Hand-over note after the visit to the golf and sports-ground group

They are short of greenkeepers for the early shift and want a commercial robotic reel mower for fairways and pitches. We expect to sell 300 a year.

**The cut**
- 686 mm wide, height adjustable from 10 to 40 mm.
- At the full 6 km/h, no more than 7 mm of travel between cuts, or the turf shows ribs.
- The cutters must follow ground 50 mm above and 60 mm below the wheels' level, and tilted 8° sideways to the machine.

**The ground**
- It mows on 15° banks and climbs 20° between areas.
- It turns at the end of every strip, so it must not scuff the turf.
- It works in rain and beside sprinklers: IPX4.

**Running**
- Ten hours on a charge. Reckon with an average draw of 800 W over the shift, travel and waiting included. Their chargers are 48 V.
- No buried wires. It must know its position and heading even when standing still, and see obstacles ahead.

**Size**
- It travels in a trailer bay 2.2 m long, 1.2 m wide and 1.2 m high.
- The trailer's tail lift takes 450 kg.

**Safety and breakdowns**
- The cutters must stand within 3 s of a stop command or a loss of power.
- Touching a person or an object, at the front or the rear, must stop the machine.
- It must hold on a 20° bank with the power off.
- Two people must be able to push a dead machine off the pitch.

Greenkeepers will set the height and the cutters themselves with ordinary spanners, and will take the cutting unit off for grinding.

# The design

**What the brief comes down to**

I plan on 364 kg, of which the cutting unit is 65 kg. Climbing 20° with a rolling resistance of 0.08 takes 364 × 9.81 × (sin 20° + 0.08 cos 20°) = 1,490 N. Ten hours at 800 W is 8 kWh.

**Design decisions**

1. **Cut ahead of the wheels.** The unit measures 972 mm from reel motor to counterweight. Between the drive tyres it would make the machine 972 + 2 × 237 = 1,446 mm wide, over the 1.2 m bay. Behind them, the tyres would flatten grass before it is cut. In front, the reel overlaps each tyre's track by 41 mm. The outer tyre still rolls on the next, uncut strip.

2. **Two driven wheels and a free caster.** Four fixed wheels would scrub sideways in every turn. A steered rear wheel needs another motor. Driving the front pair at different speeds steers the machine, and the caster follows with 50 mm of trail. Wide 18 inch turf tyres spread the load.

3. **Packs behind the axle.** The raised unit pulls the nose down with 65 kg × 405 mm = 26.3 kg m. Four 19 kg packs, 388 mm behind the axle, give 29.5 kg m. They are lithium iron phosphate, 4 × 42 Ah × 48 V = 8.06 kWh. Lead-acid at about 35 Wh/kg would weigh 230 kg and bring the machine to some 518 kg.

4. **Wheel drives that fill the chassis.**
   - Need: 1,490 N × 0.233 m / 2 = 174 N m a wheel.
   - Motor and reducer: 4.8 N m × 40 × 0.93 = 178 N m continuous, 400 peak. The reducer is rated at 200.
   - Brake: 4.5 N m × 40 = 180 N m. Holding on 20° takes 142. Full braking gives 0.43 g; I estimate that the caster lifts at 0.47 g. On a 20° descent that falls to 0.47 × cos 20° = 0.44 g, so a full stop must be tested there, and weaker brakes fitted if the caster lifts; 4 N m would still hold, with 4 × 40 = 160 N m.
   - Structure: the 42CrMo4 shaft is 24.8 mm at its thinnest, where 400 N m gives 134 MPa. Two 30206 taper bearings carry the wheel, so that the reducer doesn't.
   - A quarter-turn lever on each side frees that wheel's brake for pushing.

5. **A parallelogram lift.** A single arm would tip the unit by 42° between transport and turf. Two pairs of 204 mm links keep it upright. Unit and post weigh about 700 N. With the actuator right out, that asks 700 × 197 / 65 = 2,120 N of its 3,000. A 70 mm slot in its clevis lets the unit float. A spring moves about 330 N of the unit's weight onto the drive wheels while mowing, for grip.

6. **Roll and pitch at the unit.** A 25 mm pin gives 10° of roll each way. Two trunnions on its sleeve give 4° of pitch, so that both rollers bear on the turf. The unit comes off at one screwed cap and two plugs.

7. **Eight blades, geared down.** At 2,200 rpm and 6 km/h, eight blades cut every 5.7 mm; six would cut every 7.6. I estimate 5 to 8 N m at the reel. A motor on the reel's own axis gives 3.5. Gears of 24 and 36 teeth raise that to 5.25 continuous and 13.5 peak. On a stop or power loss, a normally closed contactor shorts the motor through resistors.

8. **Knife and rollers set from outside.** The bedknife is 450 HB wear steel on a pivoting bar, set by two sprung screws. The front roller is 64 mm with acetal ribs. The rear one is 50 mm, because the bedbar's heel stands only 28 mm from its axis. Slotted brackets give cuts from 7 to 44 mm.

9. **Sensors on a hoop.** Two satellite antennas 594 mm apart give heading at standstill. The receiver dome sits between them, with a lidar hanging under its front half.

10. **Leads that move.** The reel motor's lead hangs in a loop inboard of the left tyre, held by a clip on the knife's adjuster arm. The dome's lead runs inside the hoop. Rubber rings line the hoop's three lead holes, whose cut edges would chafe the leads. The stop button and both safety edges share two normally closed loops; either loop takes off drive torque and stops the reel.

**Making 300 a year**

- Chassis, tail, links and covers: mostly laser-cut and folded steel, 2 to 10 mm, welded where they needn't come apart. This volume doesn't carry press tools. Bends stay straight, hence the faceted covers.
- Seats that welding would pull out of line: bored, reamed or milled afterwards. This covers link eyes, swivel housing, frame feet and knife seat.
- Side plates: milled from 25 mm aluminium, since they locate the reel, the rollers, the knife and the frame.
- Reel: laser-cut blades, twisted in a die, welded to five spiders, hardened, then ground on the reel's own journals.
- Wheel shafts and hubs: turned, with hobbed or broached splines. Gears: hobbed and case-hardened.
- Press fits: ground or reamed, since turned and drilled seats would scatter by more than their interference. The cone seats on the wheel shafts and swivel stem are ground to m6, or to k5 where a nut sets the cone, and keep at least 0.008 and 0.002 mm. The holes for the roll stop and for the side plates' dowels are reamed to P7; with m6 pins they keep at least 0.018 and 0.012 mm.
- Bought: motors, reducers, brakes, actuator, wheels, bearings, packs, drivers, sensors, safety edges.

**Order of assembly**

1. Weld and coat the chassis; bolt in the bench-built drives.
2. Shim and bolt on the tail, then fit fork, caster and rear bumper.
3. Fit actuator, links, spring and post.
4. Build the cutting unit: frame, reel, bedbar, side plates, reel drive, rollers. Hang it on its pin.
5. Fit the electronics box, nose, bonnet, hoop and sensors.
6. Drop in the packs and latch their cover.

For service, two rubber latches free the cover, and each pack lifts out once its plug is drawn and its two knobs are undone.

**Check against the brief**

- Cut width 686 mm: met. Height 10 to 40 mm: met, 7 to 44.
- Travel between cuts: to be tested, and likely missed in thick grass. It is 5.7 mm at full reel speed, but thick grass may ask more than the motor's continuous torque. The motor must give 8 / 1.5 = 5.3 N m; driver, reel brake, counterweight, width and running time have to be worked out again.
- Following the ground: met, 55 mm up and 70 down at the worst height setting, and 10° of roll.
- Speed 6 km/h: met; 3,000 rpm through 40:1 gives 6.6.
- 20° climb: torque, grip on wet turf, and stability on 15° banks, to be tested. The torque's 2% in hand rests on an assumed rolling resistance, and on 364 kg without the wider edges, the guard and a larger reel motor. Above 178 / 174 × 364 = 372 kg the wheel drives must be stronger. For grip, the drive wheels' load on the slope has to be worked out, since the caster takes more of it uphill.
- Turning without scuffing: to be tested.
- Ten hours at 800 W: not shown. New packs give 10.1 h at their full rated capacity, with no reserve for cold or ageing; what they yield on a cold morning has to be measured. Full reel power alone is 1.2 kW, so heavy mowing shortens the shift. Will a midday top-up do once the packs age, or do you want larger ones? A quarter more capacity adds the weight of one pack, 19 kg or 5%, and the climb would then need stronger wheel drives.
- 48 V charging: not shown. Packs and socket are 48 V, but the charge relay closes only on a charger's pilot pin. Do your chargers have one, and a setting for lithium iron phosphate? If not, the relay's circuit or the chargers must change.
- IPX4: to be tested. The battery room has openings; the packs themselves are sealed.
- Position, heading, obstacles: to be tested.
- Trailer bay: met. Length is 1,905 mm with the caster forward and 1,960 trailing, unit raised. The rear edge, 66 mm deep, brings it to about 2,040 once it stands behind the caster's swing, which leaves 160 mm for deeper edges, front and rear together. Width is 1,077, and under 1,110 with the unit rolled over. Height is 1,077.
- Mass under 450 kg: met, 364 planned; my latest tally is 367.
- Reel stop in 3 s: to be tested; I estimate 2 s.
- Stop on touch: missed in part. The front edge covers 800 of 1,077 mm and the rear edge 600. A trailing caster stands 55 mm behind the rear edge. Anything lower than about 300 mm, or 430 with the unit raised, passes under the front edge, and lower than 580 under the rear one. The reel is open at the front. Both edges must span the full width and hang low enough to meet a person lying down, the rear one behind the caster's swing, and the reel needs a barred guard that keeps feet out and lets the clippings through. Their weight has to be worked out, as the climb has only 2% in hand. After a touch at 6 km/h the mower runs on for 1.67² / (2 × 0.43 × 9.81) = 0.33 m, but the edges are only 62 and 66 mm deep: deeper, softer edges or a slower approach must be designed.
- Holding on 20°: brake torque met, 180 against 142 N m; grip on wet turf to be tested.
- Pushing: to be tested. Two releases are fitted. The left one's wire clears the reel brake's lead by 18 mm; a straighter run would leave 2 mm, and could chafe.
- Setting and removal: met with spanners, hexagon keys and thumb screws. The unit weighs 65 kg, so lifting it takes a hoist on its two sling eyes.

Other weak spots:
- The raised unit has no steady; I estimate 8 mm to the tyres at full roll and pitch. One that lets go as the unit comes down has to be worked out.
- Strength rests on hand sums until a load test.

The model that follows doesn't have these changes yet. All of them hold up its release, except larger packs, which wait for your answer.

design.py (build123d, millimetres) builds the pieces and their assembly, and ends with product, the parts list, where each made piece names the folder of its shop programs. Its other words: bodies: what moves as one, the first standing still; joins: how the copies of a body hold; joints: a tree, each at 0 in the pose drawn; flexible: thin and springy; stops: copies that meet at the end of a range; loops: pins that close a linkage; couples: gears, screws, belts and cables; rolls: how it runs on the floor; springs: their two ends; cables: drawn only; order: each copy with the way it comes from, and how far; show: about six seconds of the product at work; along: threaded on before the wire is fixed; yearly: how many are made in a year; spec: the ratings, loads, sizes and flows of such a product; lead: screwed in along its way; drives: what moves each axis; tools: tool points with their payload; unit: two parts of one bought reducer or screw. Part 1 of 6:

FILE: design.py
"""Robotic reel mower: two driven turf wheels, a rear caster, and a 686 mm cutting unit on a lift parallelogram."""

import math
from functools import cache

from build123d import *


# x points to the machine's left, y to its rear; the drive axle lies at y = 0. The cutting unit is raised for transport.

EDGE_BREAK = 0.3  # cut edges that a hand meets are brushed to this, in the flat; edge=0 gives such a piece as the laser leaves it

# Wheels: 18 inch turf tyres on 8 inch rims
WHEEL_R, TYRE_W, TRACK = 233, 237, 840
CASTER_TYRE_W = 190
TREAD_PITCHES, TREAD_DEPTH, TREAD_GROOVE, TREAD_ROW, SHOULDER_R = 56, 7, 6, 38, 40
BEAD_R, RIM_R, RIM_T, RIM_INSET, DISC_T = 101.5, 117, 3, 8, 4
STUD_CIRCLE, WHEEL_PILOT = 101.6, 60  # 4 x 101.6 turf wheel pattern

# Chassis
SIDE_X, WALL_T, FLOOR_T = 249, 6, 4
INNER_X = SIDE_X - WALL_T
FRONT_Y, MID_Y, REAR_Y = -205, 196, 577
SUMP_Z, BAY_Z, STEP_Y = 150, 250, (90, 190)  # the floor steps up behind the drives
DRAIN_D, DRAIN_X, DRAINS = 10, 200, [(-150, SUMP_Z), (213, BAY_Z)]  # y, z; the bay's lie open between the middle wall and the packs
DECK_Z, DECK_T = 472, 4
WALL_Z = DECK_Z - DECK_T
REEL_SOCKET_AT, BUMPER_LEAD_AT = (155, 337), (-204, 386)  # x, z on the bulkhead
HOOP_LEAD_AT, TAIL_LEAD_AT, LEAD_HOLE = (160, 440), (-226, 330), 22  # y, z on the sides; x, z on the rear and middle walls; an M12 plug passes their grommets
RELEASE_AT, EARTH_AT = (-170, 303), (-190, 384)  # y, z on the sides
RELEASE_X, RELEASE_LEAN, RELEASE_TURN = 40, 30, 90  # a quarter turn of the side lever frees that wheel's brake

# Wheel drive, measured outward from the middle
BRAKE_X, MOTOR_X, REDUCER_X, HUB_FACE_X = 19, 55, 150, 425
BRAKE_D, YOKE_X, YOKE_L, YOKE_SWING = 87, 31, 110, 10  # 4.5 N m a wheel holds on 20 degrees, and stops the mower at 0.43 g, short of lifting the caster
DRIVE_FLANGE_D, DRIVE_FLANGE_T, CARRIER_CIRCLE, MOTOR_CIRCLE, BRAKE_CIRCLE, ENCODER_CIRCLE = 150, 12, 126, 136, 72, 52
CARRIER_SPIGOT, CARRIER_END_X = 90, 380
BEARING_BACKS = (279, 350)
SHAFT_X, HUB_X, HUB_END_X = 200, 385, 430
SPLINE_MODULE, SPLINE_ANGLE, SPLINE_SHIFT, SPLINE_PLAY = 1, 20, 0.8, 0.04
INNER_SPLINE, HUB_SPLINE = (28, 26), (35, 33)  # involute splines JIS D 2001, flank fit: size and teeth
SPLINE_L, SPLINE_RUN_OUT = 30, 13
MOTOR_SHAFT, GEAR_RATIO = 14, 40
TAPER_BORE, TAPER_OD, TAPER_T, TAPER_B, TAPER_CW = 30, 62, 17.25, 16, 14  # taper roller bearing 30206
SEAL_LAND, SEAL_W, WHEEL_SEAL_D, SWIVEL_SEAL = 40, 7, 68, (60, 70)  # the swivel's seal lets the stem through with its lower cone on
SWIVEL_LAND_L = 20  # the stem's land runs right through that seal
CUP_SEAT, CONE_SEAT, SET_CONE_SEAT = TAPER_OD - 0.04, TAPER_BORE + 0.02, TAPER_BORE + 0.01  # P7, m6, and k5 under the cone that the nut sets
OUTER_FIT, INNER_FIT = 0.015, 0.01  # ball bearings: M7 and k5
DOWEL_SEAT, ROLL_STOP_SEAT = 5.986, 11.98  # P7, for pins of m6

# Tail and caster
ARM_T, TAIL_T, TAIL_Z = 8, 4, 628
ARM_SHIM_T, AXLE_SHIM_T = 2, 1  # room for weld and paint, packed with shims as it turns out
TAIL_X, ARM_Z = INNER_X - ARM_SHIM_T - ARM_T, WALL_Z - 2
TAIL_FOOT, TAIL_KNEE_Y, TAIL_END_Y, TONGUE_X, TONGUE_Y = (702, 478), 862, 1080, 145, 1165
ARM_WINDOW = [(928, 579), (868, 577), (787, 494), (848, 497)]
ARM_NOSE, ARM_BOLTS = (240, 424), [(260 + 58 * k, 446) for k in range(6)]
TIES, TIE_BOLT_PITCH = [(931, 584), (768, 494)], 40
RAIL_AT, RAIL_SIZE, TAIL_SCREW_X = 95, 20, 220  # the rail lies so far up the slope
SWIVEL_Y, TRAIL, BEAM_W, BEAM_H, BEAM_WALL = 1030, 50, 100, 40, 5
CASTER_Y = SWIVEL_Y - TRAIL
FORK_X, FORK_T, CROWN_Z, KEEPER_RISE, KEEPER_T = 115, 10, 500, 57, 4
FORK_LEG = [(-65, CROWN_Z), (108, CROWN_Z), (108, 415), (-22, 205), (-76, 205), (-80, 260)]  # y from the swivel, z
HOUSING_D, HOUSING_Z, SWIVEL_BACKS = 76, (510, 629), (542, 598)
CASTER_HUB_X, AXLE_X = 60, FORK_X - FORK_T - AXLE_SHIM_T
REAR_BUMPER_Y, REAR_BUMPER_H, REAR_BUMPER_T, REAR_BOLT_AT = 1192, 48, 3, (125, 1150)
BUMPER_RIBS_X, BUMPER_RIB_W = (152, 268), 23
REAR_EDGE_SCREWS, REAR_EDGE_Z, REAR_EDGE_DEPTH, REAR_LEAD_X = (-290, 0, 290), 606, 66, -200

# Covers; corners are on the outer skin, left half
SKIN_T, SKIN_R = 2, 2
BONNET_FRONT, BONNET_REAR, BONNET_SHOULDER, BONNET_SKIRT = (224, -246, 612), (214, 183, 679), (275, 135, 640), (288, -200, 461)
BONNET_NOTCH, BONNET_SCREW_AT, BONNET_SIDE_SCREWS = (163, -197), (205, -208), [(-168, 488), (68, 493)]
STOP_AT, POWER_AT = (178, -7), (171, 91)
NOSE_TOP, NOSE_CHIN, NOSE_SCREW_AT = (163, -265), (195, -226, 453), (16, -213)
LIGHT_WINDOW = [(178, 586), (200, 596), (249, 487), (227, 477)]  # x, z
LIGHT_SCREWS, LIGHT_T = [(193, 524), (239, 548)], 9
COVER_CREST_Y, COVER_REAR, COVER_LIP, COVER_SHOULDER, COVER_HIP = 241, (211, 652, 676), (162, 687, 681), (301, 264), (338, 440, 473.5)
COVER_BACK_Y, COVER_SEAT, COVER_STOP, CHARGE_AT = 640, 25, (300, 20, 4), (-120, 590)
WELL_X, WELL_Y, WELL_Z = 266, (138, 229), 640
LATCH_Y, LATCH_KEEPER, LATCH_ANCHOR = 512, 58, -26  # along the cover's slope from the deck

# Hoop and sensors
HOOP_X, HOOP_Y, HOOP_Z, HOOP_D, HOOP_WALL, HOOP_R = 320, 184, 946, 38, 2.5, 95
HOOP_LEAD_D, HOOP_LEAD_LEAN, HOOP_SCREW_HOLE, HOOP_SLEEVE_D = 18, 15, 4, 12
HOOP_LINING = (15, HOOP_LEAD_D, 6)  # rubber rings keep the leads off the holes' cut edges, and let their plugs pass
SOCKET_D, SOCKET_H, SOCKET_COLLAR, SOCKET_SCREWS, SOCKET_PLAY = 50, 119, (54, 6), (28, 95), 0.5
SOCKET_Y = HOOP_Y + SOCKET_PLAY  # the set screws press each leg against the front of its socket
DOUBLER_D, DOUBLER_T, DECK_LEAD_D = 70, 6, 28
EAR_X, EAR_SKIRT, EAR_SKIRT_FRONT = 365, 42, 17
BAR_X, BAR_W, BAR_H, BAR_T = 327, 60, 22, 3
BAR_Z = HOOP_Z + HOOP_D / 2 + BAR_T
BAR_BOLT_X, PLATE_BOLT_X, ANTENNA_LEAD_X, DOME_LEAD_X, ANTENNA_X, BAR_LEAD_D = 209, 113, 255, 45, 297, 18
POST_D, POST_H, ANTENNA_THREAD = 42, 37, 15.875  # 5/8-11 survey thread
DOME_Y, DOME_R, DOME_PLATE_T, DOME_SCREWS = 165, 104, 4, [(x, y) for x in (-46, 46) for y in (125, 224)]
DOME_CHEEK_X, DOME_CHEEK_Y, DOME_CHEEK_H = 62, (118, 150), 22
LIDAR_LEAD_AT, DOME_WELL = (0, 142), (78, 64, 32)  # the plugs lie in a well under the dome
LIDAR_Y, LIDAR_SIZE, LIDAR_SCREWS = 120, 60, [(x, y) for x in (-18, 18) for y in (-24, 24)]

# Lift
LUG_X, LUG_T, PIVOT_Y, PIVOT_Z, PIVOT_PITCH = 74, 10, -238, 300, 95
LINK_L, LINK_W, LINK_T, LINK_X, LINK_RISE = 204, 40, 10, 50.5, 51
LINK_Y, LINK_Z = -LINK_L * math.cos(math.radians(LINK_RISE)), LINK_L * math.sin(math.radians(LINK_RISE))
WEB_W, WEB_T, WEB_AT = 50, 6, (70, 125)
LINK_HOLES = [35 + 40 * k for k in range(4)]
PIVOT_D, PIVOT_BUSH_D, PIVOT_TAP, LEAD_IN = 16, 18, 25, 0.5
POST_BOLT_L = 125
POST_W, POST_T, POST_Z, POST_POCKET_X = 100, 40, (362, 576), 25
POST_Y = PIVOT_Y + LINK_Y
BUFFER_AT = (9, 389)  # y from the post's middle, z
LEVER_T, LEVER_LEAN, FLOAT = 6, 15, 70  # a slot in the actuator's clevis lets the unit float 55 up and 70 down at any height of cut
ACTUATOR_L, ACTUATOR_STROKE, ACTUATOR_EYE, ACTUATOR_PIN = 330, 100, 28, 10
LEVER_Y, ACTUATOR_Z = PIVOT_Y + PIVOT_PITCH * math.sin(math.radians(LEVER_LEAN)), PIVOT_Z + PIVOT_PITCH * math.cos(math.radians(LEVER_LEAN))
ACTUATOR_Y = LEVER_Y + ACTUATOR_L
BALANCE_X, BALANCE_LEAN, BALANCE_EYE = -33, 30, (168, 310)  # while mowing, a spring moves 330 N of the unit's weight onto the drive wheels
BALANCE_D, BALANCE_WIRE, BALANCE_COILS, BALANCE_REACH = 34, 5.5, 52, (1, 2.5)  # the hooks reach so far past the middles of their holes
ANCHOR_T, ANCHOR_BOLT_Z = 8, 42
ROLL_Z, ROLL_D, ROLL_RANGE, ROLL_STOP_DROP, ROLL_STOP_D, ROLL_STOP_DEPTH = 413, 25, 10, 36, 12, 22
ROLL_SEAT, ROLL_COLLAR, ROLL_CAP = 34, (46, 3), (42, 6)
SLEEVE_D, SLEEVE_BORE, SLEEVE_L, ROLL_FLOAT = 40, 28, 75, 1.7
SLEEVE_Y = POST_Y - POST_T / 2 - ROLL_COLLAR[1] - ROLL_FLOAT
PITCH_Y, PITCH_RANGE = 8, 4  # from the reel's axis, over the unit's centre of mass: the unit tips on this pivot until both rollers bear
TRUNNION_X, TRUNNION_T, TRUNNION_H, CHEEK_X = 46, 25, 26, 40

# Cutting unit; pairs are y and z from the reel's axis
REEL_Y, REEL_Z, REEL_D, CUT_WIDTH = -413, 236, 177, 686
BLADES, BLADE_T, BLADE_H, BLADE_TWIST, BLADE_PHASE = 8, 5, 28, -170, 10
BLADE_LEAD, BLADE_L, BLADE_R = CUT_WIDTH * 360 / BLADE_TWIST, CUT_WIDTH, (REEL_D - BLADE_H) / 2 + 0.2
BLADE_LAND, BLADE_RELIEF = 1.2, 30
SPIDERS, SPIDER_PITCH, SPIDER_D, SPIDER_T, REEL_SHAFT_D = 5, 165, 146, 5, 30
PLATE_X, PLATE_T, PLATE_TOP = 350, 20, 118
PLATE_OUT = PLATE_X + PLATE_T
PLATE_OUTLINE = [(-140, -45), (-140, 66), (-104, 66), (-80, PLATE_TOP), (42, PLATE_TOP), (52, 126), (86, 112), (132, 42), (155, 30), (155, -45), (106, -45), (102, -89), (62, -89), (-42, -45)]
PLATE_RIM, RIM_H = [(-102, -41), (-41, -41), (60, -84), (60, -95), (-102, -60)], 5
REEL_BEARING, REEL_SEAL_D, REEL_SEAL_W, SEAL_LIP = (25, 47, 12), 40, 4, (32, 1)  # 6005
PRELOAD_GAP, REEL_WASHER = 3, (8.4, 30, 2.5)  # the right bearing's outer ring slides in its seat, against a wave washer
REEL_SEATS = {1: (REEL_BEARING[1] - OUTER_FIT, REEL_BEARING[2]), -1: (REEL_BEARING[1] + 0.02, REEL_BEARING[2] + PRELOAD_GAP)}  # left M7, right G7: diameter and depth
CUT_HEIGHT, CUT_RANGE = 20, (7, 44)
ROLLER_D, ROLLER_X, ROLLERS_Y, ROLLER_SHAFT_D = 64, 344, (-120, 135), 17
REAR_ROLLER_D, REAR_ROLLER_WALL, REAR_ROLLER_LEAD = 50, 4, 6  # it runs so far ahead of its guides, and clears the tyres at full roll and pitch
REAR_END_L = 16  # the bearing lies outside the tube, whose grip would close its seat
ROLLER_Z, REAR_ROLLER_Z = (d / 2 - REEL_D / 2 - CUT_HEIGHT for d in (ROLLER_D, REAR_ROLLER_D))
ROLLERS_AT = [(ROLLERS_Y[0], ROLLER_Z), (ROLLERS_Y[1] - REAR_ROLLER_LEAD, REAR_ROLLER_Z)]
ROLLER_BEARING = (15, 35, 11)  # 6202
ROLLER_SHOULDER_X, ROLLER_FLOAT = ROLLER_X - 13, 0.2
CIRCLIP_T, CIRCLIP_GROOVE = 1, (14.3, 1.1)  # DIN 471 15 x 1, outside each roller bearing
CIRCLIP_BACK, CIRCLIP_LUG, CIRCLIP_GAP, CIRCLIP_HOLE = 2.2, (3.4, 3.6), 3.3, 1.7
CIRCLIP_X = ROLLER_SHOULDER_X + ROLLER_BEARING[2] + ROLLER_FLOAT
RIB_PITCH, RIBS, RIB_SLEEVES, RIB_ROOT_D, RIB_R, CORE_D, CORE_WALL = 26, 6, 4, 44, 5, 36, 3
SEAT_WALL, SEAT_L = 2.5, 22  # the tubes are bored for their ends
CORE_X, RIB_PLAY = RIB_PITCH * RIBS * RIB_SLEEVES / 2, 0.5  # the acetal sleeves have room to grow in the sun
RIB_SLEEVE_L = RIBS * RIB_PITCH - RIB_PLAY
BRACKET_W, BRACKET_T, BRACKET_X, BRACKET_TOP, CLAMP_Z, BRIDGE_Z, TOWER_Z = 24, 12, 359, 11, -31, 54, 66
GUIDE_L, GUIDE_PLAY, REAR_GUIDE_Z, JACK_HOLE, DOWEL_DEPTH = 125, 0.8, 70, 6.4, 12
BRACKET_FOOT, CLAMP_SQUARE = (18, 48), 8.5
TIE_ROD_AT, TIE_ROD_D = (-98, 10), 12
CROSSBAR_AT, CROSSBAR, CROSSBAR_R, END_T = (-7, 139), 30, 3, 8
FOOT_Y, FOOT_L, FOOT_W, FOOT_T, FOOT_SCREW_PITCH, FOOT_DOWEL_PITCH = -7, 92, 25, 11, 50, 78
FOOT_SCREWS_Y, FOOT_DOWELS_Y = ([FOOT_Y + s * pitch / 2 for s in (-1, 1)] for pitch in (FOOT_SCREW_PITCH, FOOT_DOWEL_PITCH))
FOOT_DOWEL_X, BOSS_R, BOSS_L = 360, 9, 25
FOOT_SCREW_X = PLATE_OUT + RIM_H - BOSS_R
ARM_BOSS_AT, ARM_BOSS = (-22, 167), (22, 8)
CROSSBAR_X = PLATE_X - END_T
CARRIER_AT, CARRIER_SIZE, CARRIER_WALL, EDGE_X, EDGE_SCREWS = (-152, 210), (40, 25), 2, 400, (-280, -95, 95, 280)
SHIELD_T, SHIELD_LINE, SHIELD_SCREWS = 3, [(-80, 84), (-57, 107), (41, 107), (95, 54), (95, -27)], [(65, 104), (89, 80)]
KNIFE_EDGE_Y, KNIFE_GAP, KNIFE_TILT = 8, 0.03, 5  # the heel rises, so that it clears the turf
KNIFE_EDGE = (KNIFE_EDGE_Y, -math.sqrt((REEL_D / 2 + KNIFE_GAP) ** 2 - KNIFE_EDGE_Y ** 2))
KNIFE_W, KNIFE_T, KNIFE_SCREW_Y, KNIFE_SCREWS, KNIFE_PITCH = 70, 4.8, 58, 9, 80  # y from the edge
KNIFE_PLATE, KNIFE_LAND, KNIFE_BEVEL = 5, 1.5, 10
BEDBAR_Y, BEDBAR_SIZE, BEDBAR_WALL, BEDBAR_STOCK = 93, 50, 10, 1  # y from the knife's edge; the stock is milled off its seat
BEDBAR_X, BEDBAR_END_T, BEDBAR_PIVOT = 349.5, 20, (82, -70)
ADJUSTER_X, ADJUSTER_ARM_T, ADJUSTER_Y = 322, 20, (72, 94)
ADJUSTER_BACK = [(123, 50), (ADJUSTER_Y[1], 122)]
MODULE, REEL_TEETH, PINION_TEETH, GEAR_W, BACKLASH, MOTOR_LEAN = 1.5, 36, 24, 15, 0.12, 60
GEAR_CENTRES = MODULE * (REEL_TEETH + PINION_TEETH) / 2
MOTOR_AT = (GEAR_CENTRES * math.cos(math.radians(MOTOR_LEAN)), GEAR_CENTRES * math.sin(math.radians(MOTOR_LEAN)))
MOTOR_EARS = [(-53, 37), (53, -37)]  # from the motor's axis
CASE_T, CASE_DEPTH, CASE_SCREWS, CASE_DOWELS = 35, 28, [(-42, 20), (28, -38)], [(-14, -36), (44, 76)]
CASE_SLOT = (8, 6.04)  # the first dowel places the case; the second stands in a slot that points at the first, and only clocks it
REEL_MOTOR_D, REEL_MOTOR_L, REEL_MOTOR_PILOT = 108, 122, 50
REEL_LOOP_X, REEL_LOOP_Z = (198, 278), 185  # the motor lead's loop hangs inboard of the tyre, and stays slack at full drop, roll and pitch
CLIP_AT, CLIP_TAP = 45, 12  # a clip's screw, so far up the left adjuster arm's back, holds that lead off the tyre
WEIGHT_D, WEIGHT_T, WEIGHT_SCREW_Y = 120, 68, 42  # balances the motor

# Rubber-lined P-clip, which squeezes the reel motor's lead
P_CLIP_D = 10  # diameter of the cable, pipe or hose that it holds
P_CLIP_W = 12  # width of the steel band
P_CLIP_T = 0.8  # thickness of the band
P_CLIP_LINER = 1.5  # thickness of the rubber under the band
P_CLIP_BEND = 1.5  # inner radius of the upper leg's bend
P_CLIP_HOLE = 5.3  # screw hole
P_CLIP_HX = 13.0  # from the bundle's axis to the screw
P_CLIP_END = 19.0  # from the bundle's axis to the legs' end
P_CLIP_RUN = 5.34  # straight rubber on the lower leg
P_CLIP_ARC = 285  # how far the rubber goes round the loop
P_CLIP_WIDE = 14.4  # width over the rubber

# Batteries and electronics
PACKS, PACK_PITCH, PACK_SIZE, PACK_Y, PACK_SCREW_Y = 4, 116, (108, 330, 386), 388, 179
PLUG, PLUG_AT = (56, 36, 18), -125
PACK_TOP = BAY_Z + FLOOR_T + PACK_SIZE[2]
BOX_X, BOX_Y, BOX_Z, BOX_H, BOX_T, LID_T, LID_FLANGE = 205, 165, 487, 86, 3, 3, 24
GASKET_W, GASKET_T, LID_SCREW_OUT = 18, 2, 14  # the strip is 3 thick when free
MOUNTS = [(x, y) for x in (-175, 175) for y in (-140, 140)]
LID_SCREWS = [(x, s * (BOX_Y + LID_SCREW_OUT)) for x in (-180, -60, 60, 180) for s in (-1, 1)] + [(s * (BOX_X + LID_SCREW_OUT), y) for y in (-60, 60) for s in (-1, 1)]
DRIVER_PITCH, DRIVER_Y, ENTRY_Y, ENTRY_D, ENTRY_H, WALL_ENTRY_AT = 85, -90, 4, 40, 12, (130, 527)
DRIVERS_X = [DRIVER_PITCH * k for k in (-1, 0, 1)]
ENTRY_HOLES = {"front": (0, -9, 11), "right": (-10.5, 3, 6), "rear": (0, 11, 6), "left": (10.5, 3, 6)}  # x, y, diameter
BOX_SOCKETS, BOX_SOCKET_Z, SOCKET_L, PLUG_L = {"lights": 40, "bonnet": 70, "rear": 100}, 550, 10, 30  # y on the right wall
SINK_SIZE, SINK_SCREWS = (230, 96, 34), [(s * DRIVER_PITCH / 2, y) for s in (-1, 1) for y in (-35, 35)]
FAN_AT, FAN_SIZE, FAN_T, FAN_PITCH = (70, 560), 120, 25, 105  # it blows in at the rear, over the packs and the box, and out through the bulkhead
# each unit: its middle, its size, and the half pitches of its two screws
DRIVER_AT, DRIVER, DRIVER_SOCKET_X = [(x, DRIVER_Y) for x in DRIVERS_X], ((76, 120, 45), (28, 54)), 22
LIFT_DRIVER_AT, LIFT_DRIVER = (-160, -85), ((56, 90, 30), (20, 39))
CONVERTER_AT, CONVERTER = (-156, 6), ((52, 68, 32), (18, 28))
COMPUTER_AT, COMPUTER = (-102, 98), ((116, 110, 48), (50, 49))
CONTACTOR_AT, CONTACTOR = (156, 4), ((52, 76, 56), (18, 31))
FUSE_AT, FUSE = (160, 90), ((36, 84, 28), (-10, 36))
BUS_AT, BUS = [(160, -85), (112, 100)], ((30, 84, 24), (8, 36))
REEL_BRAKE_AT, REEL_BRAKE = (70, -150), ((110, 84, 44), (45, 36))
CHARGE_RELAY_AT, CHARGE_RELAY = (-174, 517), ((52, 76, 30), (18, 31))
CHARGE_PINS = {"plus": (-7, 3), "minus": (7, 3), "pilot": (0, -10)}  # x, z from the charge socket's middle
BOARD_AT, BOARD_SIZE, BOARD_HOLES, BOARD_T, BOARD_LIFT = (23, 97), (130, 110), [(x, y) for x in (-60, 60) for y in (-50, 50)], 1.6, 10
BOARD_PLUGS = {"front edge": (-46, -46), "rear edge": (-30, -46), "drivers": (-11, -46), "reel brake": (8, -46), "right brake": (34, -46), "left brake": (48, -46), "48 V": (52, -8), "coil": (52, 24),
               "supply": (-54, -24), "computer": (-54, 2), "lights": (-46, 46), "bonnet": (-26, 46), "rear": (-4, 46)}

# Standard screws: head diameter or width across flats, head height, hexagon socket
CAP_HEAD = {3: (5.5, 3, 2.5), 4: (7, 4, 3), 5: (8.5, 5, 4), 6: (10, 6, 5), 8: (13, 8, 6), 10: (16, 10, 8)}
BUTTON_HEAD = {3: (5.7, 1.65, 2), 4: (7.6, 2.2, 2.5), 5: (9.5, 2.75, 3), 6: (10.5, 3.3, 4), 8: (14, 4.4, 5)}
HEX_HEAD = {6: (10, 4), 8: (13, 5.3), 10: (16, 6.4), 12: (18, 7.5)}
SHOULDER = {10: (16, 7, 8, 13), 12: (18, 9, 10, 16), 16: (24, 11, 12, 18)}  # ISO 7379: head, its height, thread, its length
CLINCH = {3: (4.2, 6.3, 1.5), 4: (5.4, 7.9, 2), 5: (6.4, 8.7, 2), 6: (8.7, 11, 4)}  # hole, body, height
SUNK_HEAD = 2.24  # ISO 10642: the head's diameter over the thread's
WELD_NUT_HOLE = 12.5  # DIN 929 M10
NUT = {4: (7, 3.2), 5: (8, 4.7), 6: (10, 5.2), 8: (13, 6.8), 10: (16, 8.4), 16: (24, 14.8), 20: (30, 18)}
WASHER = {8: (8.4, 16, 1.6), 10: (10.5, 20, 2), 16: (17, 30, 3), 20: (21, 37, 3)}
CLEAR = {3: 3.4, 4: 4.5, 5: 5.5, 6: 6.6, 8: 9, 10: 11, 12: 13.5, 16: 17.5}
BASE = (Align.CENTER, Align.CENTER, Align.MIN)
TOP = (Align.CENTER, Align.CENTER, Align.MAX)


def outline(points, radius=0, plane=Plane.XY):
    """A closed outline, its corners rounded."""
    if sum(a[0] * b[1] - a[1] * b[0] for a, b in zip(points, [*points[1:], points[0]])) < 0:
        points = points[::-1]
    with BuildSketch(plane) as sketch:
        Polygon(*points, align=None)
        if radius:
            fillet(sketch.vertices(), radius)
    return sketch.sketch


def turned(outside, inside=None, edge=0.5):
    """Half section of a turned piece from (diameter, length) steps that rise from z = 0; outer corners are chamfered."""
    def wall(steps):
        z, points = 0, []
        for d, length in steps:
            points += [(d / 2, z), (d / 2, z := round(z + length, 3))]
        return points
    ring = wall(outside) + wall(inside or [(0, sum(length for _, length in outside))])[::-1]
    ring, points = [Vector(p) for k, p in enumerate(ring) if p != ring[k - 1]], []
    for a, b, c in zip([ring[-1], *ring], ring, [*ring[1:], ring[0]]):
        if (b - a).cross(c - b).Z > 0 and b.X > 0 and min((b - a).length, (c - b).length) > 1.5 * edge > 0:
            points += [b + (a - b).normalized() * edge, b + (c - b).normalized() * edge]
        else:
            points.append(b)
    return outline([(p.X, p.Y) for p in points], plane=Plane.XZ)


def folded(facets, thickness, radius):
    """Folded sheet from the corners of its flat faces on one skin. The first face runs anticlockwise seen from that skin.
    Each further face is bent from the first one that it borders on; its other borders are seams."""
    faces = [[Vector(p) for p in facet] for facet in facets]
    edges = lambda f: list(zip(f, [*f[1:], f[0]]))
    normal = lambda f: sum((a.cross(b) for a, b in edges(f)), Vector()).normalized()

    def borders(f, g):
        for i, (a, b) in enumerate(edges(f)):
            way = (b - a).normalized()
            for j, ends in enumerate(edges(g)):
                low, high = sorted((p - a).dot(way) for p in ends)
                if all((p - a).cross(way).length < 0.01 for p in ends) and min(high, (b - a).length) - max(low, 0) > 1:
                    return i, j, way, (ends[1] - ends[0]).dot(way) > 0

    back, bends = [[0] * len(f) for f in faces], []
    for k, face in enumerate(faces):
        for count, m in enumerate(m for m in range(k) if borders(faces[m], face)):
            if count == 0 and borders(faces[m], face)[3]:
                face.reverse()
            i, j, way, _ = borders(faces[m], face)
            angle = math.atan2(normal(faces[m]).cross(normal(face)).dot(way), normal(faces[m]).dot(normal(face)))
            skin_radius = radius + thickness * (angle > 0)
            back[m][i] = back[k][j] = skin_radius * math.tan(abs(angle) / 2) if count == 0 else thickness * math.tan(max(angle, 0) / 2) + 0.25
            if count == 0:
                bends.append((m, i, k, j, way, angle, skin_radius))
    flats = []
    for face, steps in zip(faces, back):
        ways, up = [(b - a).normalized() for a, b in edges(face)], normal(face)
        flats.append([p + (ways[i] * steps[i - 1] - ways[i - 1] * steps[i]) / ways[i - 1].cross(ways[i]).dot(up) for i, p in enumerate(face)])
    solids = [Solid.extrude(Face(Wire.make_polygon(f)), normal(f) * -thickness) for f in flats]
    for m, i, k, j, way, angle, skin_radius in bends:
        (a, b), (c, d), up = edges(flats[m])[i], edges(flats[k])[j], normal(flats[m])
        start = max(thickness / 2 * (back[m][i - 1] > 0), (d - a).dot(way))
        end = min((b - a).length - thickness / 2 * (back[m][(i + 1) % len(back[m])] > 0), (c - a).dot(way))
        p, q = a + way * start, a + way * end
        strip = Face(Wire.make_polygon([p, q, q - up * thickness, p - up * thickness]))
        solids.append(Solid.revolve(strip, abs(math.degrees(angle)), Axis(p - up * math.copysign(skin_radius, angle), way * math.copysign(1, angle))))
    return solids[0].fuse(*solids[1:], tol=1e-4).clean()


def sharp_edges(part, thickness, size):
    """What the brush takes off a folded sheet: a wedge along each cut edge, on both skins. Holes for screws and clinch nuts, and the reliefs beside bends, keep their edges."""
    flats = part.faces().filter_by(GeomType.PLANE).filter_by(lambda f: f.area > thickness * f.outer_wire().length / 2)
    rims = flats.edges().filter_by(GeomType.LINE)
    bends = part.faces().filter_by(GeomType.CYLINDER).filter_by(lambda f: any(e in rims for e in f.edges()))
    folds, wedges, over = [e for e in bends.edges() if e in rims], [], size / 3
    for face in [*flats, *bends]:
        for edge in face.edges().filter_by(lambda e: e.length > (30 if e.is_closed else 4) and e not in folds):
            up = face.normal_at(edge @ 0)
            side = 1 if face.is_inside(edge @ 0.5 + face.normal_at(edge @ 0.5).cross(edge % 0.5) * size, 1e-3) else -1
            inward = up.cross(edge % 0) * side
            corner = edge @ 0 + (up - inward) * over
            triangle = Face(Wire.make_polygon([corner, corner + inward * (size + 2 * over), corner - up * (size + 2 * over)]))
            if edge.geom_type == GeomType.LINE:
                wedges.append(Solid.extrude(triangle, edge @ 1 - edge @ 0))
            else:
                wedges.append(Solid.revolve(triangle, math.degrees(edge.length / edge.radius), Axis(edge.arc_center, (edge @ 0 - edge.arc_center).cross(edge % 0))))
    return wedges


@cache
def bush_seat(length):
    """The bore for a pivot bush, from z = 0 up, with a lead-in at both ends."""
    r = PIVOT_BUSH_D / 2
    with BuildPart(mode=Mode.PRIVATE) as seat:
        revolve(outline([(0, 0), (r + LEAD_IN, 0), (r, LEAD_IN), (r, length - LEAD_IN), (r + LEAD_IN, length), (0, length)], plane=Plane.XZ), Axis.Z)
    return seat.part


def other_side(points):
    return [(-x, y, z) for x, y, z in map(tuple, points)]


def whole(points):
    """A left half's corners, and their mirror images."""
    return [*map(tuple, points), *other_side(points)[::-1]]


def pair(*facets):
    return [side for facet in facets for side in (facet, other_side(facet))]


def through(a, b, c):
    """The plane through three corners, facing away from the middle of the machine."""
    up = (Vector(b) - a).cross(Vector(c) - a)
    return Plane(a, z_dir=up * math.copysign(1, up.dot(Vector(a) - (0, 200, 400))))


def meet(plane, x=None, y=None, z=None):
    """The point of a plane that has the two given coordinates."""
    way, point = Vector(*(v is None for v in (x, y, z))), Vector(x or 0, y or 0, z or 0)
    return point + way * ((plane.origin - point).dot(plane.z_dir) / way.dot(plane.z_dir))


def at(point, way, across=None):
    return Location(Plane(point, x_dir=across, z_dir=way))


def both(point, way, across=None):
    """A place on the left, and its mirror image on the right."""
    return [at(point, way, across), at(*other_side([point, way]), across and tuple(-v for v in other_side([across])[0]))]


def on_skin(plane, depth=0, **where):
    return both(meet(plane, **where) - plane.z_dir * depth, plane.z_dir)


def circle(diameter, count, start=0):
    return [(diameter / 2 * math.cos(a), diameter / 2 * math.sin(a)) for a in (math.radians(start + 360 * k / count) for k in range(count))]


def tooth_outline(teeth, module, angle, thickness, root_r, tip_r):
    """Involute teeth of this thickness on the pitch circle, the first centred on x."""
    pitch_r, involute = module * teeth / 2, lambda a: math.tan(a) - a
    base_r = pitch_r * math.cos(math.radians(angle))
    half = lambda r: thickness / 2 / pitch_r + involute(math.radians(angle)) - involute(math.acos(min(base_r / r, 1)))
    point = lambda r, a: (r * math.cos(a), r * math.sin(a))
    radii, step = [root_r + (tip_r - root_r) * k / 5 for k in range(6)], 2 * math.pi / teeth
    with BuildSketch() as sketch:
        with BuildLine():
            for a in (k * step for k in range(teeth)):
                Spline(*[point(r, a - half(r)) for r in radii])
                ThreePointArc(point(tip_r, a - half(tip_r)), point(tip_r, a), point(tip_r, a + half(tip_r)))
                Spline(*[point(r, a + half(r)) for r in radii[::-1]])
                ThreePointArc(point(root_r, a + half(root_r)), point(root_r, a + step / 2), point(root_r, a + step - half(root_r)))
        make_face()
    return sketch.sketch


def spur_outline(teeth):
    return tooth_outline(teeth, MODULE, 20, math.pi * MODULE / 2 - BACKLASH, MODULE * (teeth / 2 - 1.25), MODULE * (teeth / 2 + 1))


def spline_outline(size, teeth, bore=False):
    """An involute spline, or the bore that takes it."""
    m, shift = SPLINE_MODULE, SPLINE_SHIFT
    thickness = m * (math.pi / 2 + 2 * shift * math.tan(math.radians(SPLINE_ANGLE)))
    if bore:
        return tooth_outline(teeth, m, SPLINE_ANGLE, thickness, size / 2 - m, size / 2 + 0.1 * m)
    return tooth_outline(teeth, m, SPLINE_ANGLE, thickness - SPLINE_PLAY, m * (teeth / 2 + shift - 1.25), size / 2 - 0.1 * m)  # the hob cuts the roots deeper than the standard's


# The planes of the facets
BONNET_TOP = through(BONNET_FRONT, BONNET_REAR, other_side([BONNET_REAR])[0])
BONNET_BEVEL = through(BONNET_FRONT, BONNET_REAR, BONNET_SHOULDER)
BONNET_CORNER = meet(BONNET_BEVEL, BONNET_FRONT[0] + 9, BONNET_FRONT[1] + 1)
BONNET_SIDE = through(BONNET_CORNER, BONNET_SHOULDER, BONNET_SKIRT)
NOSE_ROOF = BONNET_TOP.offset(-SKIN_T)
NOSE_BROW = meet(NOSE_ROOF, *NOSE_TOP)
NOSE_CORNER = meet(NOSE_ROOF, BONNET_FRONT[0] + 2, BONNET_FRONT[1] - 1)
NOSE_CHEEK = through(NOSE_BROW, NOSE_CORNER, NOSE_CHIN)
COVER_CREST = meet(BONNET_TOP, BONNET_REAR[0] + (BONNET_REAR[0] - BONNET_FRONT[0]) * (COVER_CREST_Y - BONNET_REAR[1]) / (BONNET_REAR[1] - BONNET_FRONT[1]), COVER_CREST_Y)
COVER_PEAK = meet(BONNET_BEVEL, *COVER_SHOULDER)
COVER_TOP = through(COVER_CREST, COVER_REAR, other_side([COVER_REAR])[0])
COVER_CORNER = meet(through(COVER_CREST, COVER_PEAK, COVER_REAR), COVER_REAR[0] + 9, COVER_REAR[1])
COVER_SIDE = through(COVER_PEAK, COVER_CORNER, COVER_HIP)
TAIL_SLOPE = Plane((0, *TAIL_FOOT), x_dir=(1, 0, 0), z_dir=(0, TAIL_FOOT[1] - TAIL_Z, TAIL_KNEE_Y - TAIL_FOOT[0]))
LATCHES = both(meet(COVER_SIDE, y=LATCH_Y, z=DECK_Z), COVER_SIDE.z_dir, Vector(0, 0, 1).cross(COVER_SIDE.z_dir))
LIGHTS = [NOSE_CHEEK, Plane(other_side([NOSE_CHEEK.origin])[0], z_dir=other_side([NOSE_CHEEK.z_dir])[0])]


# Where the copies stand. Of a pair, the left one comes first; a screw's z points out of its hole.

def lengthwise(x, y=0, z=0):
    return at((x, y, z), (1, 0, 0), (0, 1, 0))


def crosswise(y, x=0, z=0):
    return at((x, y, z), (0, -1, 0), (1, 0, 0))


def along(frames, x, points=((0, 0),), flip=False):
    """Places at x outward on each of the frames; flip turns them to face inward."""
    return [frame * Pos(*p, x) * Rot(0, 180 * flip, 0) for frame in frames for p in points]


def axle(y, z):
    return both((0, y, z), (1, 0, 0), (0, 1, 0))


def on_unit(x, points):
    return [p for y, z in points for p in both((x, REEL_Y + y, REEL_Z + z), (1, 0, 0), (0, 1, 0))]


def upright(z, points):
    return [Pos(*p, z) for p in points]


def hanging(z, points):
    return [at((*p, z), (0, 0, -1)) for p in points]


HERE = [Location()]
UNIT = Pos(0, REEL_Y, REEL_Z)
KNIFE = UNIT * Pos(0, *KNIFE_EDGE) * Rot(KNIFE_TILT, 0, 0)
DRIVES, CASTER, REEL = axle(0, WHEEL_R), axle(CASTER_Y, WHEEL_R), axle(REEL_Y, REEL_Z)
ROLLERS = [axle(REEL_Y + y, REEL_Z + z) for y, z in ROLLERS_AT]
YOKES = both((YOKE_X, 0, WHEEL_R), (1, 0, 0), (0, 0, 1))
RELEASES = both((SIDE_X, *RELEASE_AT), (1, 0, 0), (0, math.cos(math.radians(RELEASE_LEAN)), -math.sin(math.radians(RELEASE_LEAN))))
REEL_MOTOR = REEL[0] * Pos(*MOTOR_AT)
PINION = REEL_MOTOR * Rot(0, 0, 180 / PINION_TEETH)
REAR_PIVOTS = [p for k in (0, 1) for p in axle(PIVOT_Y, PIVOT_Z + k * PIVOT_PITCH)]
FRONT_PIVOTS = [p for k in (0, 1) for p in axle(POST_Y, PIVOT_Z + LINK_Z + k * PIVOT_PITCH)]
LINKS = [lengthwise(0, PIVOT_Y, PIVOT_Z + k * PIVOT_PITCH) * Rot(0, 0, 180 - LINK_RISE) for k in (0, 1)]
ACTUATOR_PINS = [lengthwise(0, y, ACTUATOR_Z) for y in (LEVER_Y, ACTUATOR_Y)]
LEVERS = [REAR_PIVOTS[0] * Pos(0, 0, x) * Rot(0, 0, -lean) for x, lean in ((0, LEVER_LEAN), (BALANCE_X, BALANCE_LEAN))]
BALANCE_ENDS = [(LEVERS[1] * Pos(0, PIVOT_PITCH)).position, Vector(BALANCE_X, *BALANCE_EYE)]
BALANCE = at(BALANCE_ENDS[0], BALANCE_ENDS[1] - BALANCE_ENDS[0], (1, 0, 0)) * Pos(0, 0, -BALANCE_REACH[0])
BALANCE_L = (BALANCE_ENDS[1] - BALANCE_ENDS[0]).length + sum(BALANCE_REACH)
PITCH = axle(REEL_Y + PITCH_Y, ROLL_Z)
CHEEK_Y = CROSSBAR / 2 + (ROLL_Z - REEL_Z - CROSSBAR_AT[1] + CROSSBAR / 2 - CROSSBAR_R) * math.tan(math.radians(PITCH_RANGE))  # the cheeks stop the crossbar
SWIVEL, ROLL = Pos(0, SWIVEL_Y), crosswise(SLEEVE_Y, z=ROLL_Z)
JACKS = both((BRACKET_X + BRACKET_T / 2, REEL_Y + ROLLERS_Y[0], REEL_Z + TOWER_Z), (0, 0, 1))
ADJUSTERS = both((ADJUSTER_X, REEL_Y, REEL_Z + CROSSBAR_AT[1]), (0, 1, 0))
ARM_SLOPE = (Vector(ADJUSTER_BACK[1]) - ADJUSTER_BACK[0]).normalized()

CLIP_SEAT = at(ARM_SLOPE * CLIP_AT + ADJUSTER_BACK[0], ARM_SLOPE.cross(Vector(0, 0, 1)), ARM_SLOPE)
LEAD_CLIP = UNIT * lengthwise(ADJUSTER_X) * CLIP_SEAT * Pos(-P_CLIP_HX, 0)
CLIPPED = (LEAD_CLIP * Pos(0, 0, P_CLIP_D / 2 + P_CLIP_LINER + P_CLIP_T)).position
SPRING_Y = CROSSBAR_AT[0] + CROSSBAR / 2 + NUT[10][1] + WASHER[10][2]
SPRING_L = ADJUSTER_Y[0] - SPRING_Y
KNIFE_SCREWS_X = [KNIFE_PITCH * (k - KNIFE_SCREWS // 2) for k in range(KNIFE_SCREWS)]
PACKS_X = [PACK_PITCH * (k - (PACKS - 1) / 2) for k in range(PACKS)]
SPIDERS_X = [SPIDER_PITCH * (k - SPIDERS // 2) for k in range(SPIDERS)]
HOOP_LEADS = [at((DOME_LEAD_X, 0, HOOP_Z - DECK_Z + HOOP_D / 2), (0, 0, 1)),
              *[Pos(s * (HOOP_X - HOOP_R), 0, HOOP_Z - DECK_Z - HOOP_R) * Rot(0, s * HOOP_LEAD_LEAN, 0) * Pos(0, 0, HOOP_R + HOOP_D / 2) for s in (1, -1)]]
DOME_Z = BAR_Z + DOME_PLATE_T
DOME_WINDOW = at((54, -85, 31), (0.56, -0.83, 0), (0.83, 0.56, 0))
RAIL = Location(TAIL_SLOPE) * Pos(0, RAIL_AT, -TAIL_T)
FLOOR_Z = BOX_Z + BOX_T
UNITS = [*[(p, DRIVER) for p in DRIVER_AT], (LIFT_DRIVER_AT, LIFT_DRIVER), (CONVERTER_AT, CONVERTER), (COMPUTER_AT, COMPUTER), (CONTACTOR_AT, CONTACTOR), (FUSE_AT, FUSE), *[(p, BUS) for p in BUS_AT]]
UNIT_SCREWS = [(x + s * pitch[0], y + s * pitch[1]) for (x, y), (_, pitch) in UNITS for s in (1, -1)]
REEL_BRAKE_SCREWS = [(REEL_BRAKE_AT[0] + s * REEL_BRAKE[1][0], REEL_BRAKE_AT[1] + s * REEL_BRAKE[1][1]) for s in (1, -1)]
CHARGE_RELAY_FOOT, FAN_FOOT = (crosswise(COVER_BACK_Y - SKIN_T, *p) for p in (CHARGE_RELAY_AT, FAN_AT))
CHARGE_RELAY_SCREWS, FAN_SCREWS = [CHARGE_RELAY[1], tuple(-v for v in CHARGE_RELAY[1])], [(u * FAN_PITCH / 2, v * FAN_PITCH / 2) for u in (-1, 1) for v in (-1, 1)]
ENTRIES = upright(BOX_Z, [(x, ENTRY_Y) for x in DRIVERS_X]) + [crosswise(BOX_Y, *WALL_ENTRY_AT)]
SOCKETS = {name: at((-BOX_X, y, BOX_SOCKET_Z), (-1, 0, 0)) for name, y in BOX_SOCKETS.items()}
LID_Z = BOX_Z + BOX_H + GASKET_T + LID_T
PACK_SCREWS = [(x, PACK_Y + s * PACK_SCREW_Y) for x in PACKS_X for s in (-1, 1)]
BAR_BOLTS_X = [s * x for x in (BAR_BOLT_X, PLATE_BOLT_X) for s in (1, -1)]
BOARD_SCREWS = [(BOARD_AT[0] + x, BOARD_AT[1] + y) for x, y in BOARD_HOLES]
LIGHT_FIXINGS = [p for x, z in LIGHT_SCREWS for p in on_skin(NOSE_CHEEK, x=x, z=z)]
STOP, POWER = (at(meet(BONNET_TOP, *p), BONNET_TOP.z_dir) for p in (STOP_AT, POWER_AT))
REEL_SOCKET, CHARGE_SOCKET = crosswise(FRONT_Y, *REEL_SOCKET_AT), at((CHARGE_AT[0], COVER_BACK_Y, CHARGE_AT[1]), (0, 1, 0))

PLACE = {
    # chassis
    "Chassis floor": HERE,
    "Chassis side": [lengthwise(INNER_X), lengthwise(-SIDE_X)],
    "Bulkhead": [crosswise(FRONT_Y + WALL_T)],
    "Middle wall": [crosswise(MID_Y + WALL_T)],
    "Deck": HERE,
    "Deck nut": hanging(WALL_Z, MOUNTS + PACK_SCREWS),
    "Lift lug": [lengthwise(LUG_X), lengthwise(-LUG_X - LUG_T)],
    "Hoop socket": [Pos(s * HOOP_X, SOCKET_Y, DECK_Z) * Rot(0, 0, 90) for s in (1, -1)],
    "Socket doubler": both((HOOP_X, HOOP_Y, WALL_Z), (0, 0, -1)),
    "Left hoop well": HERE,
    "Right hoop well": HERE,
    "Nose stay": HERE,
    "Cover back": HERE,
    "Release base": [f * Rot(0, 0, s * RELEASE_TURN / 2) for f, s in zip(RELEASES, (1, -1))],
    "Release lever": along(RELEASES, RELEASE_X),
    "Release nut": along(RELEASES, -WALL_T, flip=True),
    "Earth screw": along(axle(*EARTH_AT)[:1], SIDE_X),
    "Earth nut": along(axle(*EARTH_AT)[:1], INNER_X, flip=True),
    # wheel drives
    "Reducer housing": along(DRIVES, REDUCER_X),
    "Reducer output": along(DRIVES, REDUCER_X + 44.5),
    "Reducer input": along(DRIVES, REDUCER_X + 2),
    "Drive motor": along(DRIVES, MOTOR_X),
    "Drive rotor": along(DRIVES, 8),
    "Brake body": along(DRIVES, BRAKE_X),
    "Brake disc": along(DRIVES, MOTOR_X - 20.1),
    "Brake lever": YOKES,
    "Encoder case": along(DRIVES, BRAKE_X, flip=True),
    "Encoder ring": along(DRIVES, 8),
    "Motor screw": along(DRIVES, REDUCER_X - 10, circle(MOTOR_CIRCLE, 4, 45), True),
    "Brake screw": along(DRIVES, BRAKE_X, circle(BRAKE_CIRCLE, 3, 90), True),
    "Encoder screw": along(DRIVES, BRAKE_X - 3, circle(ENCODER_CIRCLE, 2), True),
    "Hub carrier": along(DRIVES, INNER_X),
    "Carrier screw": along(DRIVES, SIDE_X + DRIVE_FLANGE_T, circle(CARRIER_CIRCLE, 6)),
    "Wheel bearing cup": along(DRIVES, BEARING_BACKS[0], flip=True) + along(DRIVES, BEARING_BACKS[1]),
    "Wheel bearing cone": along(DRIVES, BEARING_BACKS[0], flip=True) + along(DRIVES, BEARING_BACKS[1]),
    "Wheel seal": along(DRIVES, CARRIER_END_X - 1, flip=True),
    "Wheel shaft": along(DRIVES, SHAFT_X),
    "Shaft nut": along(DRIVES, BEARING_BACKS[0] - TAPER_T, flip=True),
    "Wheel hub": along(DRIVES, HUB_X),
    "Hub washer": along(DRIVES, HUB_END_X),
    "Hub bolt": along(DRIVES, HUB_END_X + 4),
    "Drive rim": along(DRIVES, TRACK / 2),
    "Drive tyre": along(DRIVES, TRACK / 2),
    "Wheel bolt": along(DRIVES, HUB_FACE_X + DISC_T, circle(STUD_CIRCLE, 4, 45)),
    # tail and caster
    "Tail beam": [Pos(0, SWIVEL_Y, TAIL_Z - TAIL_T - BEAM_H / 2)],
    "Beam nut": both((TAIL_SCREW_X, SWIVEL_Y, TAIL_Z - TAIL_T - BEAM_WALL), (0, 0, -1)),
    "Swivel housing": [SWIVEL * Pos(0, 0, HOUSING_Z[0])],
    "Tail arm": [lengthwise(TAIL_X), lengthwise(-TAIL_X - ARM_T)],
    "Tail rail": [RAIL],
    "Tail tie": [lengthwise(0, *p) for p in TIES],
    "Tie bolt": [p for y, z in TIES for k in (-1, 1) for p in along(axle(y, z + k * TIE_BOLT_PITCH / 2), TAIL_X + ARM_T)],
    "Arm shim": [lengthwise(INNER_X - ARM_SHIM_T), lengthwise(-INNER_X)],
    "Arm bolt": [p for y, z in ARM_BOLTS for p in along(axle(y, z), SIDE_X)],
    "Tail plate": HERE,
    "Tail bolt": both((TAIL_SCREW_X, SWIVEL_Y, TAIL_Z), (0, 0, 1)),
    "Slope screw": [RAIL * Pos(s * TAIL_SCREW_X, 0, TAIL_T) for s in (1, -1)],
    "Rear bumper": HERE,
    "Bumper rib": [lengthwise(s * x, REAR_BUMPER_Y - REAR_BUMPER_T, TAIL_Z) for x in BUMPER_RIBS_X for s in (1, -1)],
    "Rear bumper screw": both((*REAR_BOLT_AT, TAIL_Z + REAR_BUMPER_T), (0, 0, 1)),
    "Rear bumper nut": both((*REAR_BOLT_AT, TAIL_Z - TAIL_T), (0, 0, -1)),
    "Rear safety edge": [Pos(0, REAR_BUMPER_Y, REAR_EDGE_Z)],
    "Rear edge screw": [crosswise(REAR_BUMPER_Y - REAR_BUMPER_T, x, REAR_EDGE_Z) for x in REAR_EDGE_SCREWS],
    "Swivel bearing cup": along([SWIVEL], SWIVEL_BACKS[0], flip=True) + along([SWIVEL], SWIVEL_BACKS[1]),
    "Swivel bearing cone": along([SWIVEL], SWIVEL_BACKS[0], flip=True) + along([SWIVEL], SWIVEL_BACKS[1]),
    "Swivel seal": along([SWIVEL], HOUSING_Z[0] + 1),
    "Fork crown": [SWIVEL],
    "Fork leg": [lengthwise(x, SWIVEL_Y) for x in (FORK_X - FORK_T, -FORK_X)],
    "Swivel stem": along([SWIVEL], CROWN_Z - FORK_T),
    "Stem washer": along([SWIVEL], SWIVEL_BACKS[1] + TAPER_T),
    "Stem nut": along([SWIVEL], SWIVEL_BACKS[1] + TAPER_T + WASHER[20][2]),
    "Swivel cap": along([SWIVEL], HOUSING_Z[1] - 9),
    "Caster rim": CASTER[:1],
    "Caster tyre": CASTER[:1],
    "Caster bearing inner ring": along(CASTER, CASTER_HUB_X - 15),
    "Caster bearing outer ring": along(CASTER, CASTER_HUB_X - 15),
    "Caster axle": along(CASTER[:1], -AXLE_X),
    "Axle spacer": along(CASTER, CASTER_HUB_X),
    "Axle shim": along(CASTER, AXLE_X),
    "Axle keeper": along(CASTER, FORK_X),
    "Axle bolt": along(CASTER, FORK_X + KEEPER_T),
    "Keeper bolt": along(CASTER, FORK_X + KEEPER_T, [(0, KEEPER_RISE)]),
    # lift
    "Actuator housing": [crosswise(ACTUATOR_Y, z=ACTUATOR_Z)],
    "Actuator rod": [crosswise(ACTUATOR_Y, z=ACTUATOR_Z)],
    "Lug base": [crosswise(MID_Y, z=ACTUATOR_Z)],
    "Actuator lug": ACTUATOR_PINS[1:],
    "Lug bolt": [crosswise(MID_Y - ANCHOR_T, z=ACTUATOR_Z + s * ANCHOR_BOLT_Z) for s in (1, -1)],
    "Lug nut": [at((0, MID_Y + WALL_T, ACTUATOR_Z + s * ANCHOR_BOLT_Z), (0, 1, 0)) for s in (1, -1)],
    "Actuator pin": along(ACTUATOR_PINS, -15, flip=True),
    "Actuator nut": along(ACTUATOR_PINS, 15),
    "Link bar": along(REAR_PIVOTS[:1], 0.5 - LUG_X),
    "Lift lever": LEVERS,
    "Lower link": [LINKS[0] * Pos(0, 0, s * (LINK_X + LINK_T / 2)) for s in (1, -1)],
    "Lift link": [LINKS[1] * Pos(0, 0, s * (LINK_X + LINK_T / 2)) for s in (1, -1)],
    "Link web": [f * Pos(u, 0, 0) * Rot(90, 0, 0) for f, u in zip(LINKS, WEB_AT)],
    "Link boss": along(REAR_PIVOTS[2:], LINK_X),
    "Balance eye": [at(BALANCE_ENDS[1], (0, 1, 0), (0, 0, 1))],
    "Balance lock nut": [at((BALANCE_X, MID_Y, BALANCE_EYE[1]), (0, -1, 0))],
    "Balance nut": [at((BALANCE_X, MID_Y + WALL_T, BALANCE_EYE[1]), (0, 1, 0))],
    "Balance spring": [BALANCE],
    "Pivot bush": along(REAR_PIVOTS, LUG_X + LUG_T) + along(FRONT_PIVOTS, LINK_X + LINK_T),
    "Pivot washer": along(REAR_PIVOTS, LUG_X + LUG_T + 1.5),
    "Pivot screw": along(REAR_PIVOTS, LUG_X + LUG_T + 4.5),
    "Post shim": along(FRONT_PIVOTS[::2], POST_BOLT_L / 2 - 0.5),
    "Post bolt": along(FRONT_PIVOTS[::2], POST_BOLT_L / 2 + 0.5),
    "Post washer": along(FRONT_PIVOTS[1::2], POST_BOLT_L / 2 - 0.5),
    "Post nut": along(FRONT_PIVOTS[1::2], POST_BOLT_L / 2 + 2.5),
    "Lift post": [Pos(0, POST_Y)],
    "Rubber buffer": along(axle(POST_Y + BUFFER_AT[0], BUFFER_AT[1]), POST_W / 2),
    "Roll stop": [crosswise(POST_Y - POST_T / 2 + ROLL_STOP_DEPTH, z=ROLL_Z - ROLL_STOP_DROP)],
    "Roll pin": [crosswise(POST_Y + 44, z=ROLL_Z)],
    "Roll washer": [at((0, POST_Y + POST_T / 2, ROLL_Z), (0, 1, 0))],
    "Roll nut": [at((0, POST_Y + POST_T / 2 + WASHER[16][2], ROLL_Z), (0, 1, 0))],
    "Roll cap": along([ROLL], SLEEVE_L + ROLL_FLOAT + ROLL_CAP[1]),
    "Roll cap screw": along([ROLL], SLEEVE_L + ROLL_FLOAT + ROLL_CAP[1]),
    # cutting unit
    "Crossbar": [UNIT * Pos(0, *CROSSBAR_AT)],
    "Roll cheek": [crosswise(REEL_Y + CROSSBAR_AT[0] + y, z=ROLL_Z) for y in (CHEEK_Y + END_T, -CHEEK_Y)],
    "Roll sleeve": [ROLL],
    "Trunnion": [crosswise(REEL_Y + PITCH_Y, z=ROLL_Z) * Rot(0, 0, turn) for turn in (0, 180)],
    "Pitch lug": [PITCH[0] * Pos(0, 0, x) for x in (TRUNNION_X + 0.5, -TRUNNION_X - 0.5 - LUG_T)],
    "Pitch bush": along(PITCH, TRUNNION_X + 0.5 + LUG_T),
    "Pitch screw": along(PITCH, TRUNNION_X + 12),
    "Bumper arm": [UNIT * lengthwise(x) for x in (CROSSBAR_X, -PLATE_X)],
    "Frame foot": [UNIT * Pos(s * PLATE_X, FOOT_Y, PLATE_TOP) * Rot(0, 0, 90 - 90 * s) for s in (1, -1)],
    "Arm boss": on_unit(PLATE_X, [ARM_BOSS_AT]),
    "Bumper carrier": [UNIT * Pos(0, *CARRIER_AT)],
    "Roll bush": along([ROLL], 0, flip=True) + along([ROLL], SLEEVE_L),
    "Grease nipple": [ROLL * at((0, SLEEVE_D / 2 - 5.5, SLEEVE_L / 2), (0, 1, 0))],
    "Front safety edge": [UNIT * Pos(0, CARRIER_AT[0] - CARRIER_SIZE[0] / 2, CARRIER_AT[1])],
    "Front edge screw": [UNIT * at((x, CARRIER_AT[0] - CARRIER_SIZE[0] / 2 + CARRIER_WALL, CARRIER_AT[1]), (0, 1, 0)) for x in EDGE_SCREWS],
    "Edge plug": [UNIT * at((BUMPER_LEAD_AT[0], CARRIER_AT[0] + CARRIER_SIZE[0] / 2 + 2, CARRIER_AT[1]), (0, 1, 0)), crosswise(REAR_BUMPER_Y - REAR_BUMPER_T - 2, REAR_LEAD_X, REAR_EDGE_Z)],
    "Left side plate": along(REEL[:1], PLATE_OUT),
    "Right side plate": along(REEL[1:], PLATE_OUT),
    "Frame bolt": [UNIT * Pos(s * FOOT_SCREW_X, y, PLATE_TOP + FOOT_T) for y in FOOT_SCREWS_Y for s in (1, -1)],
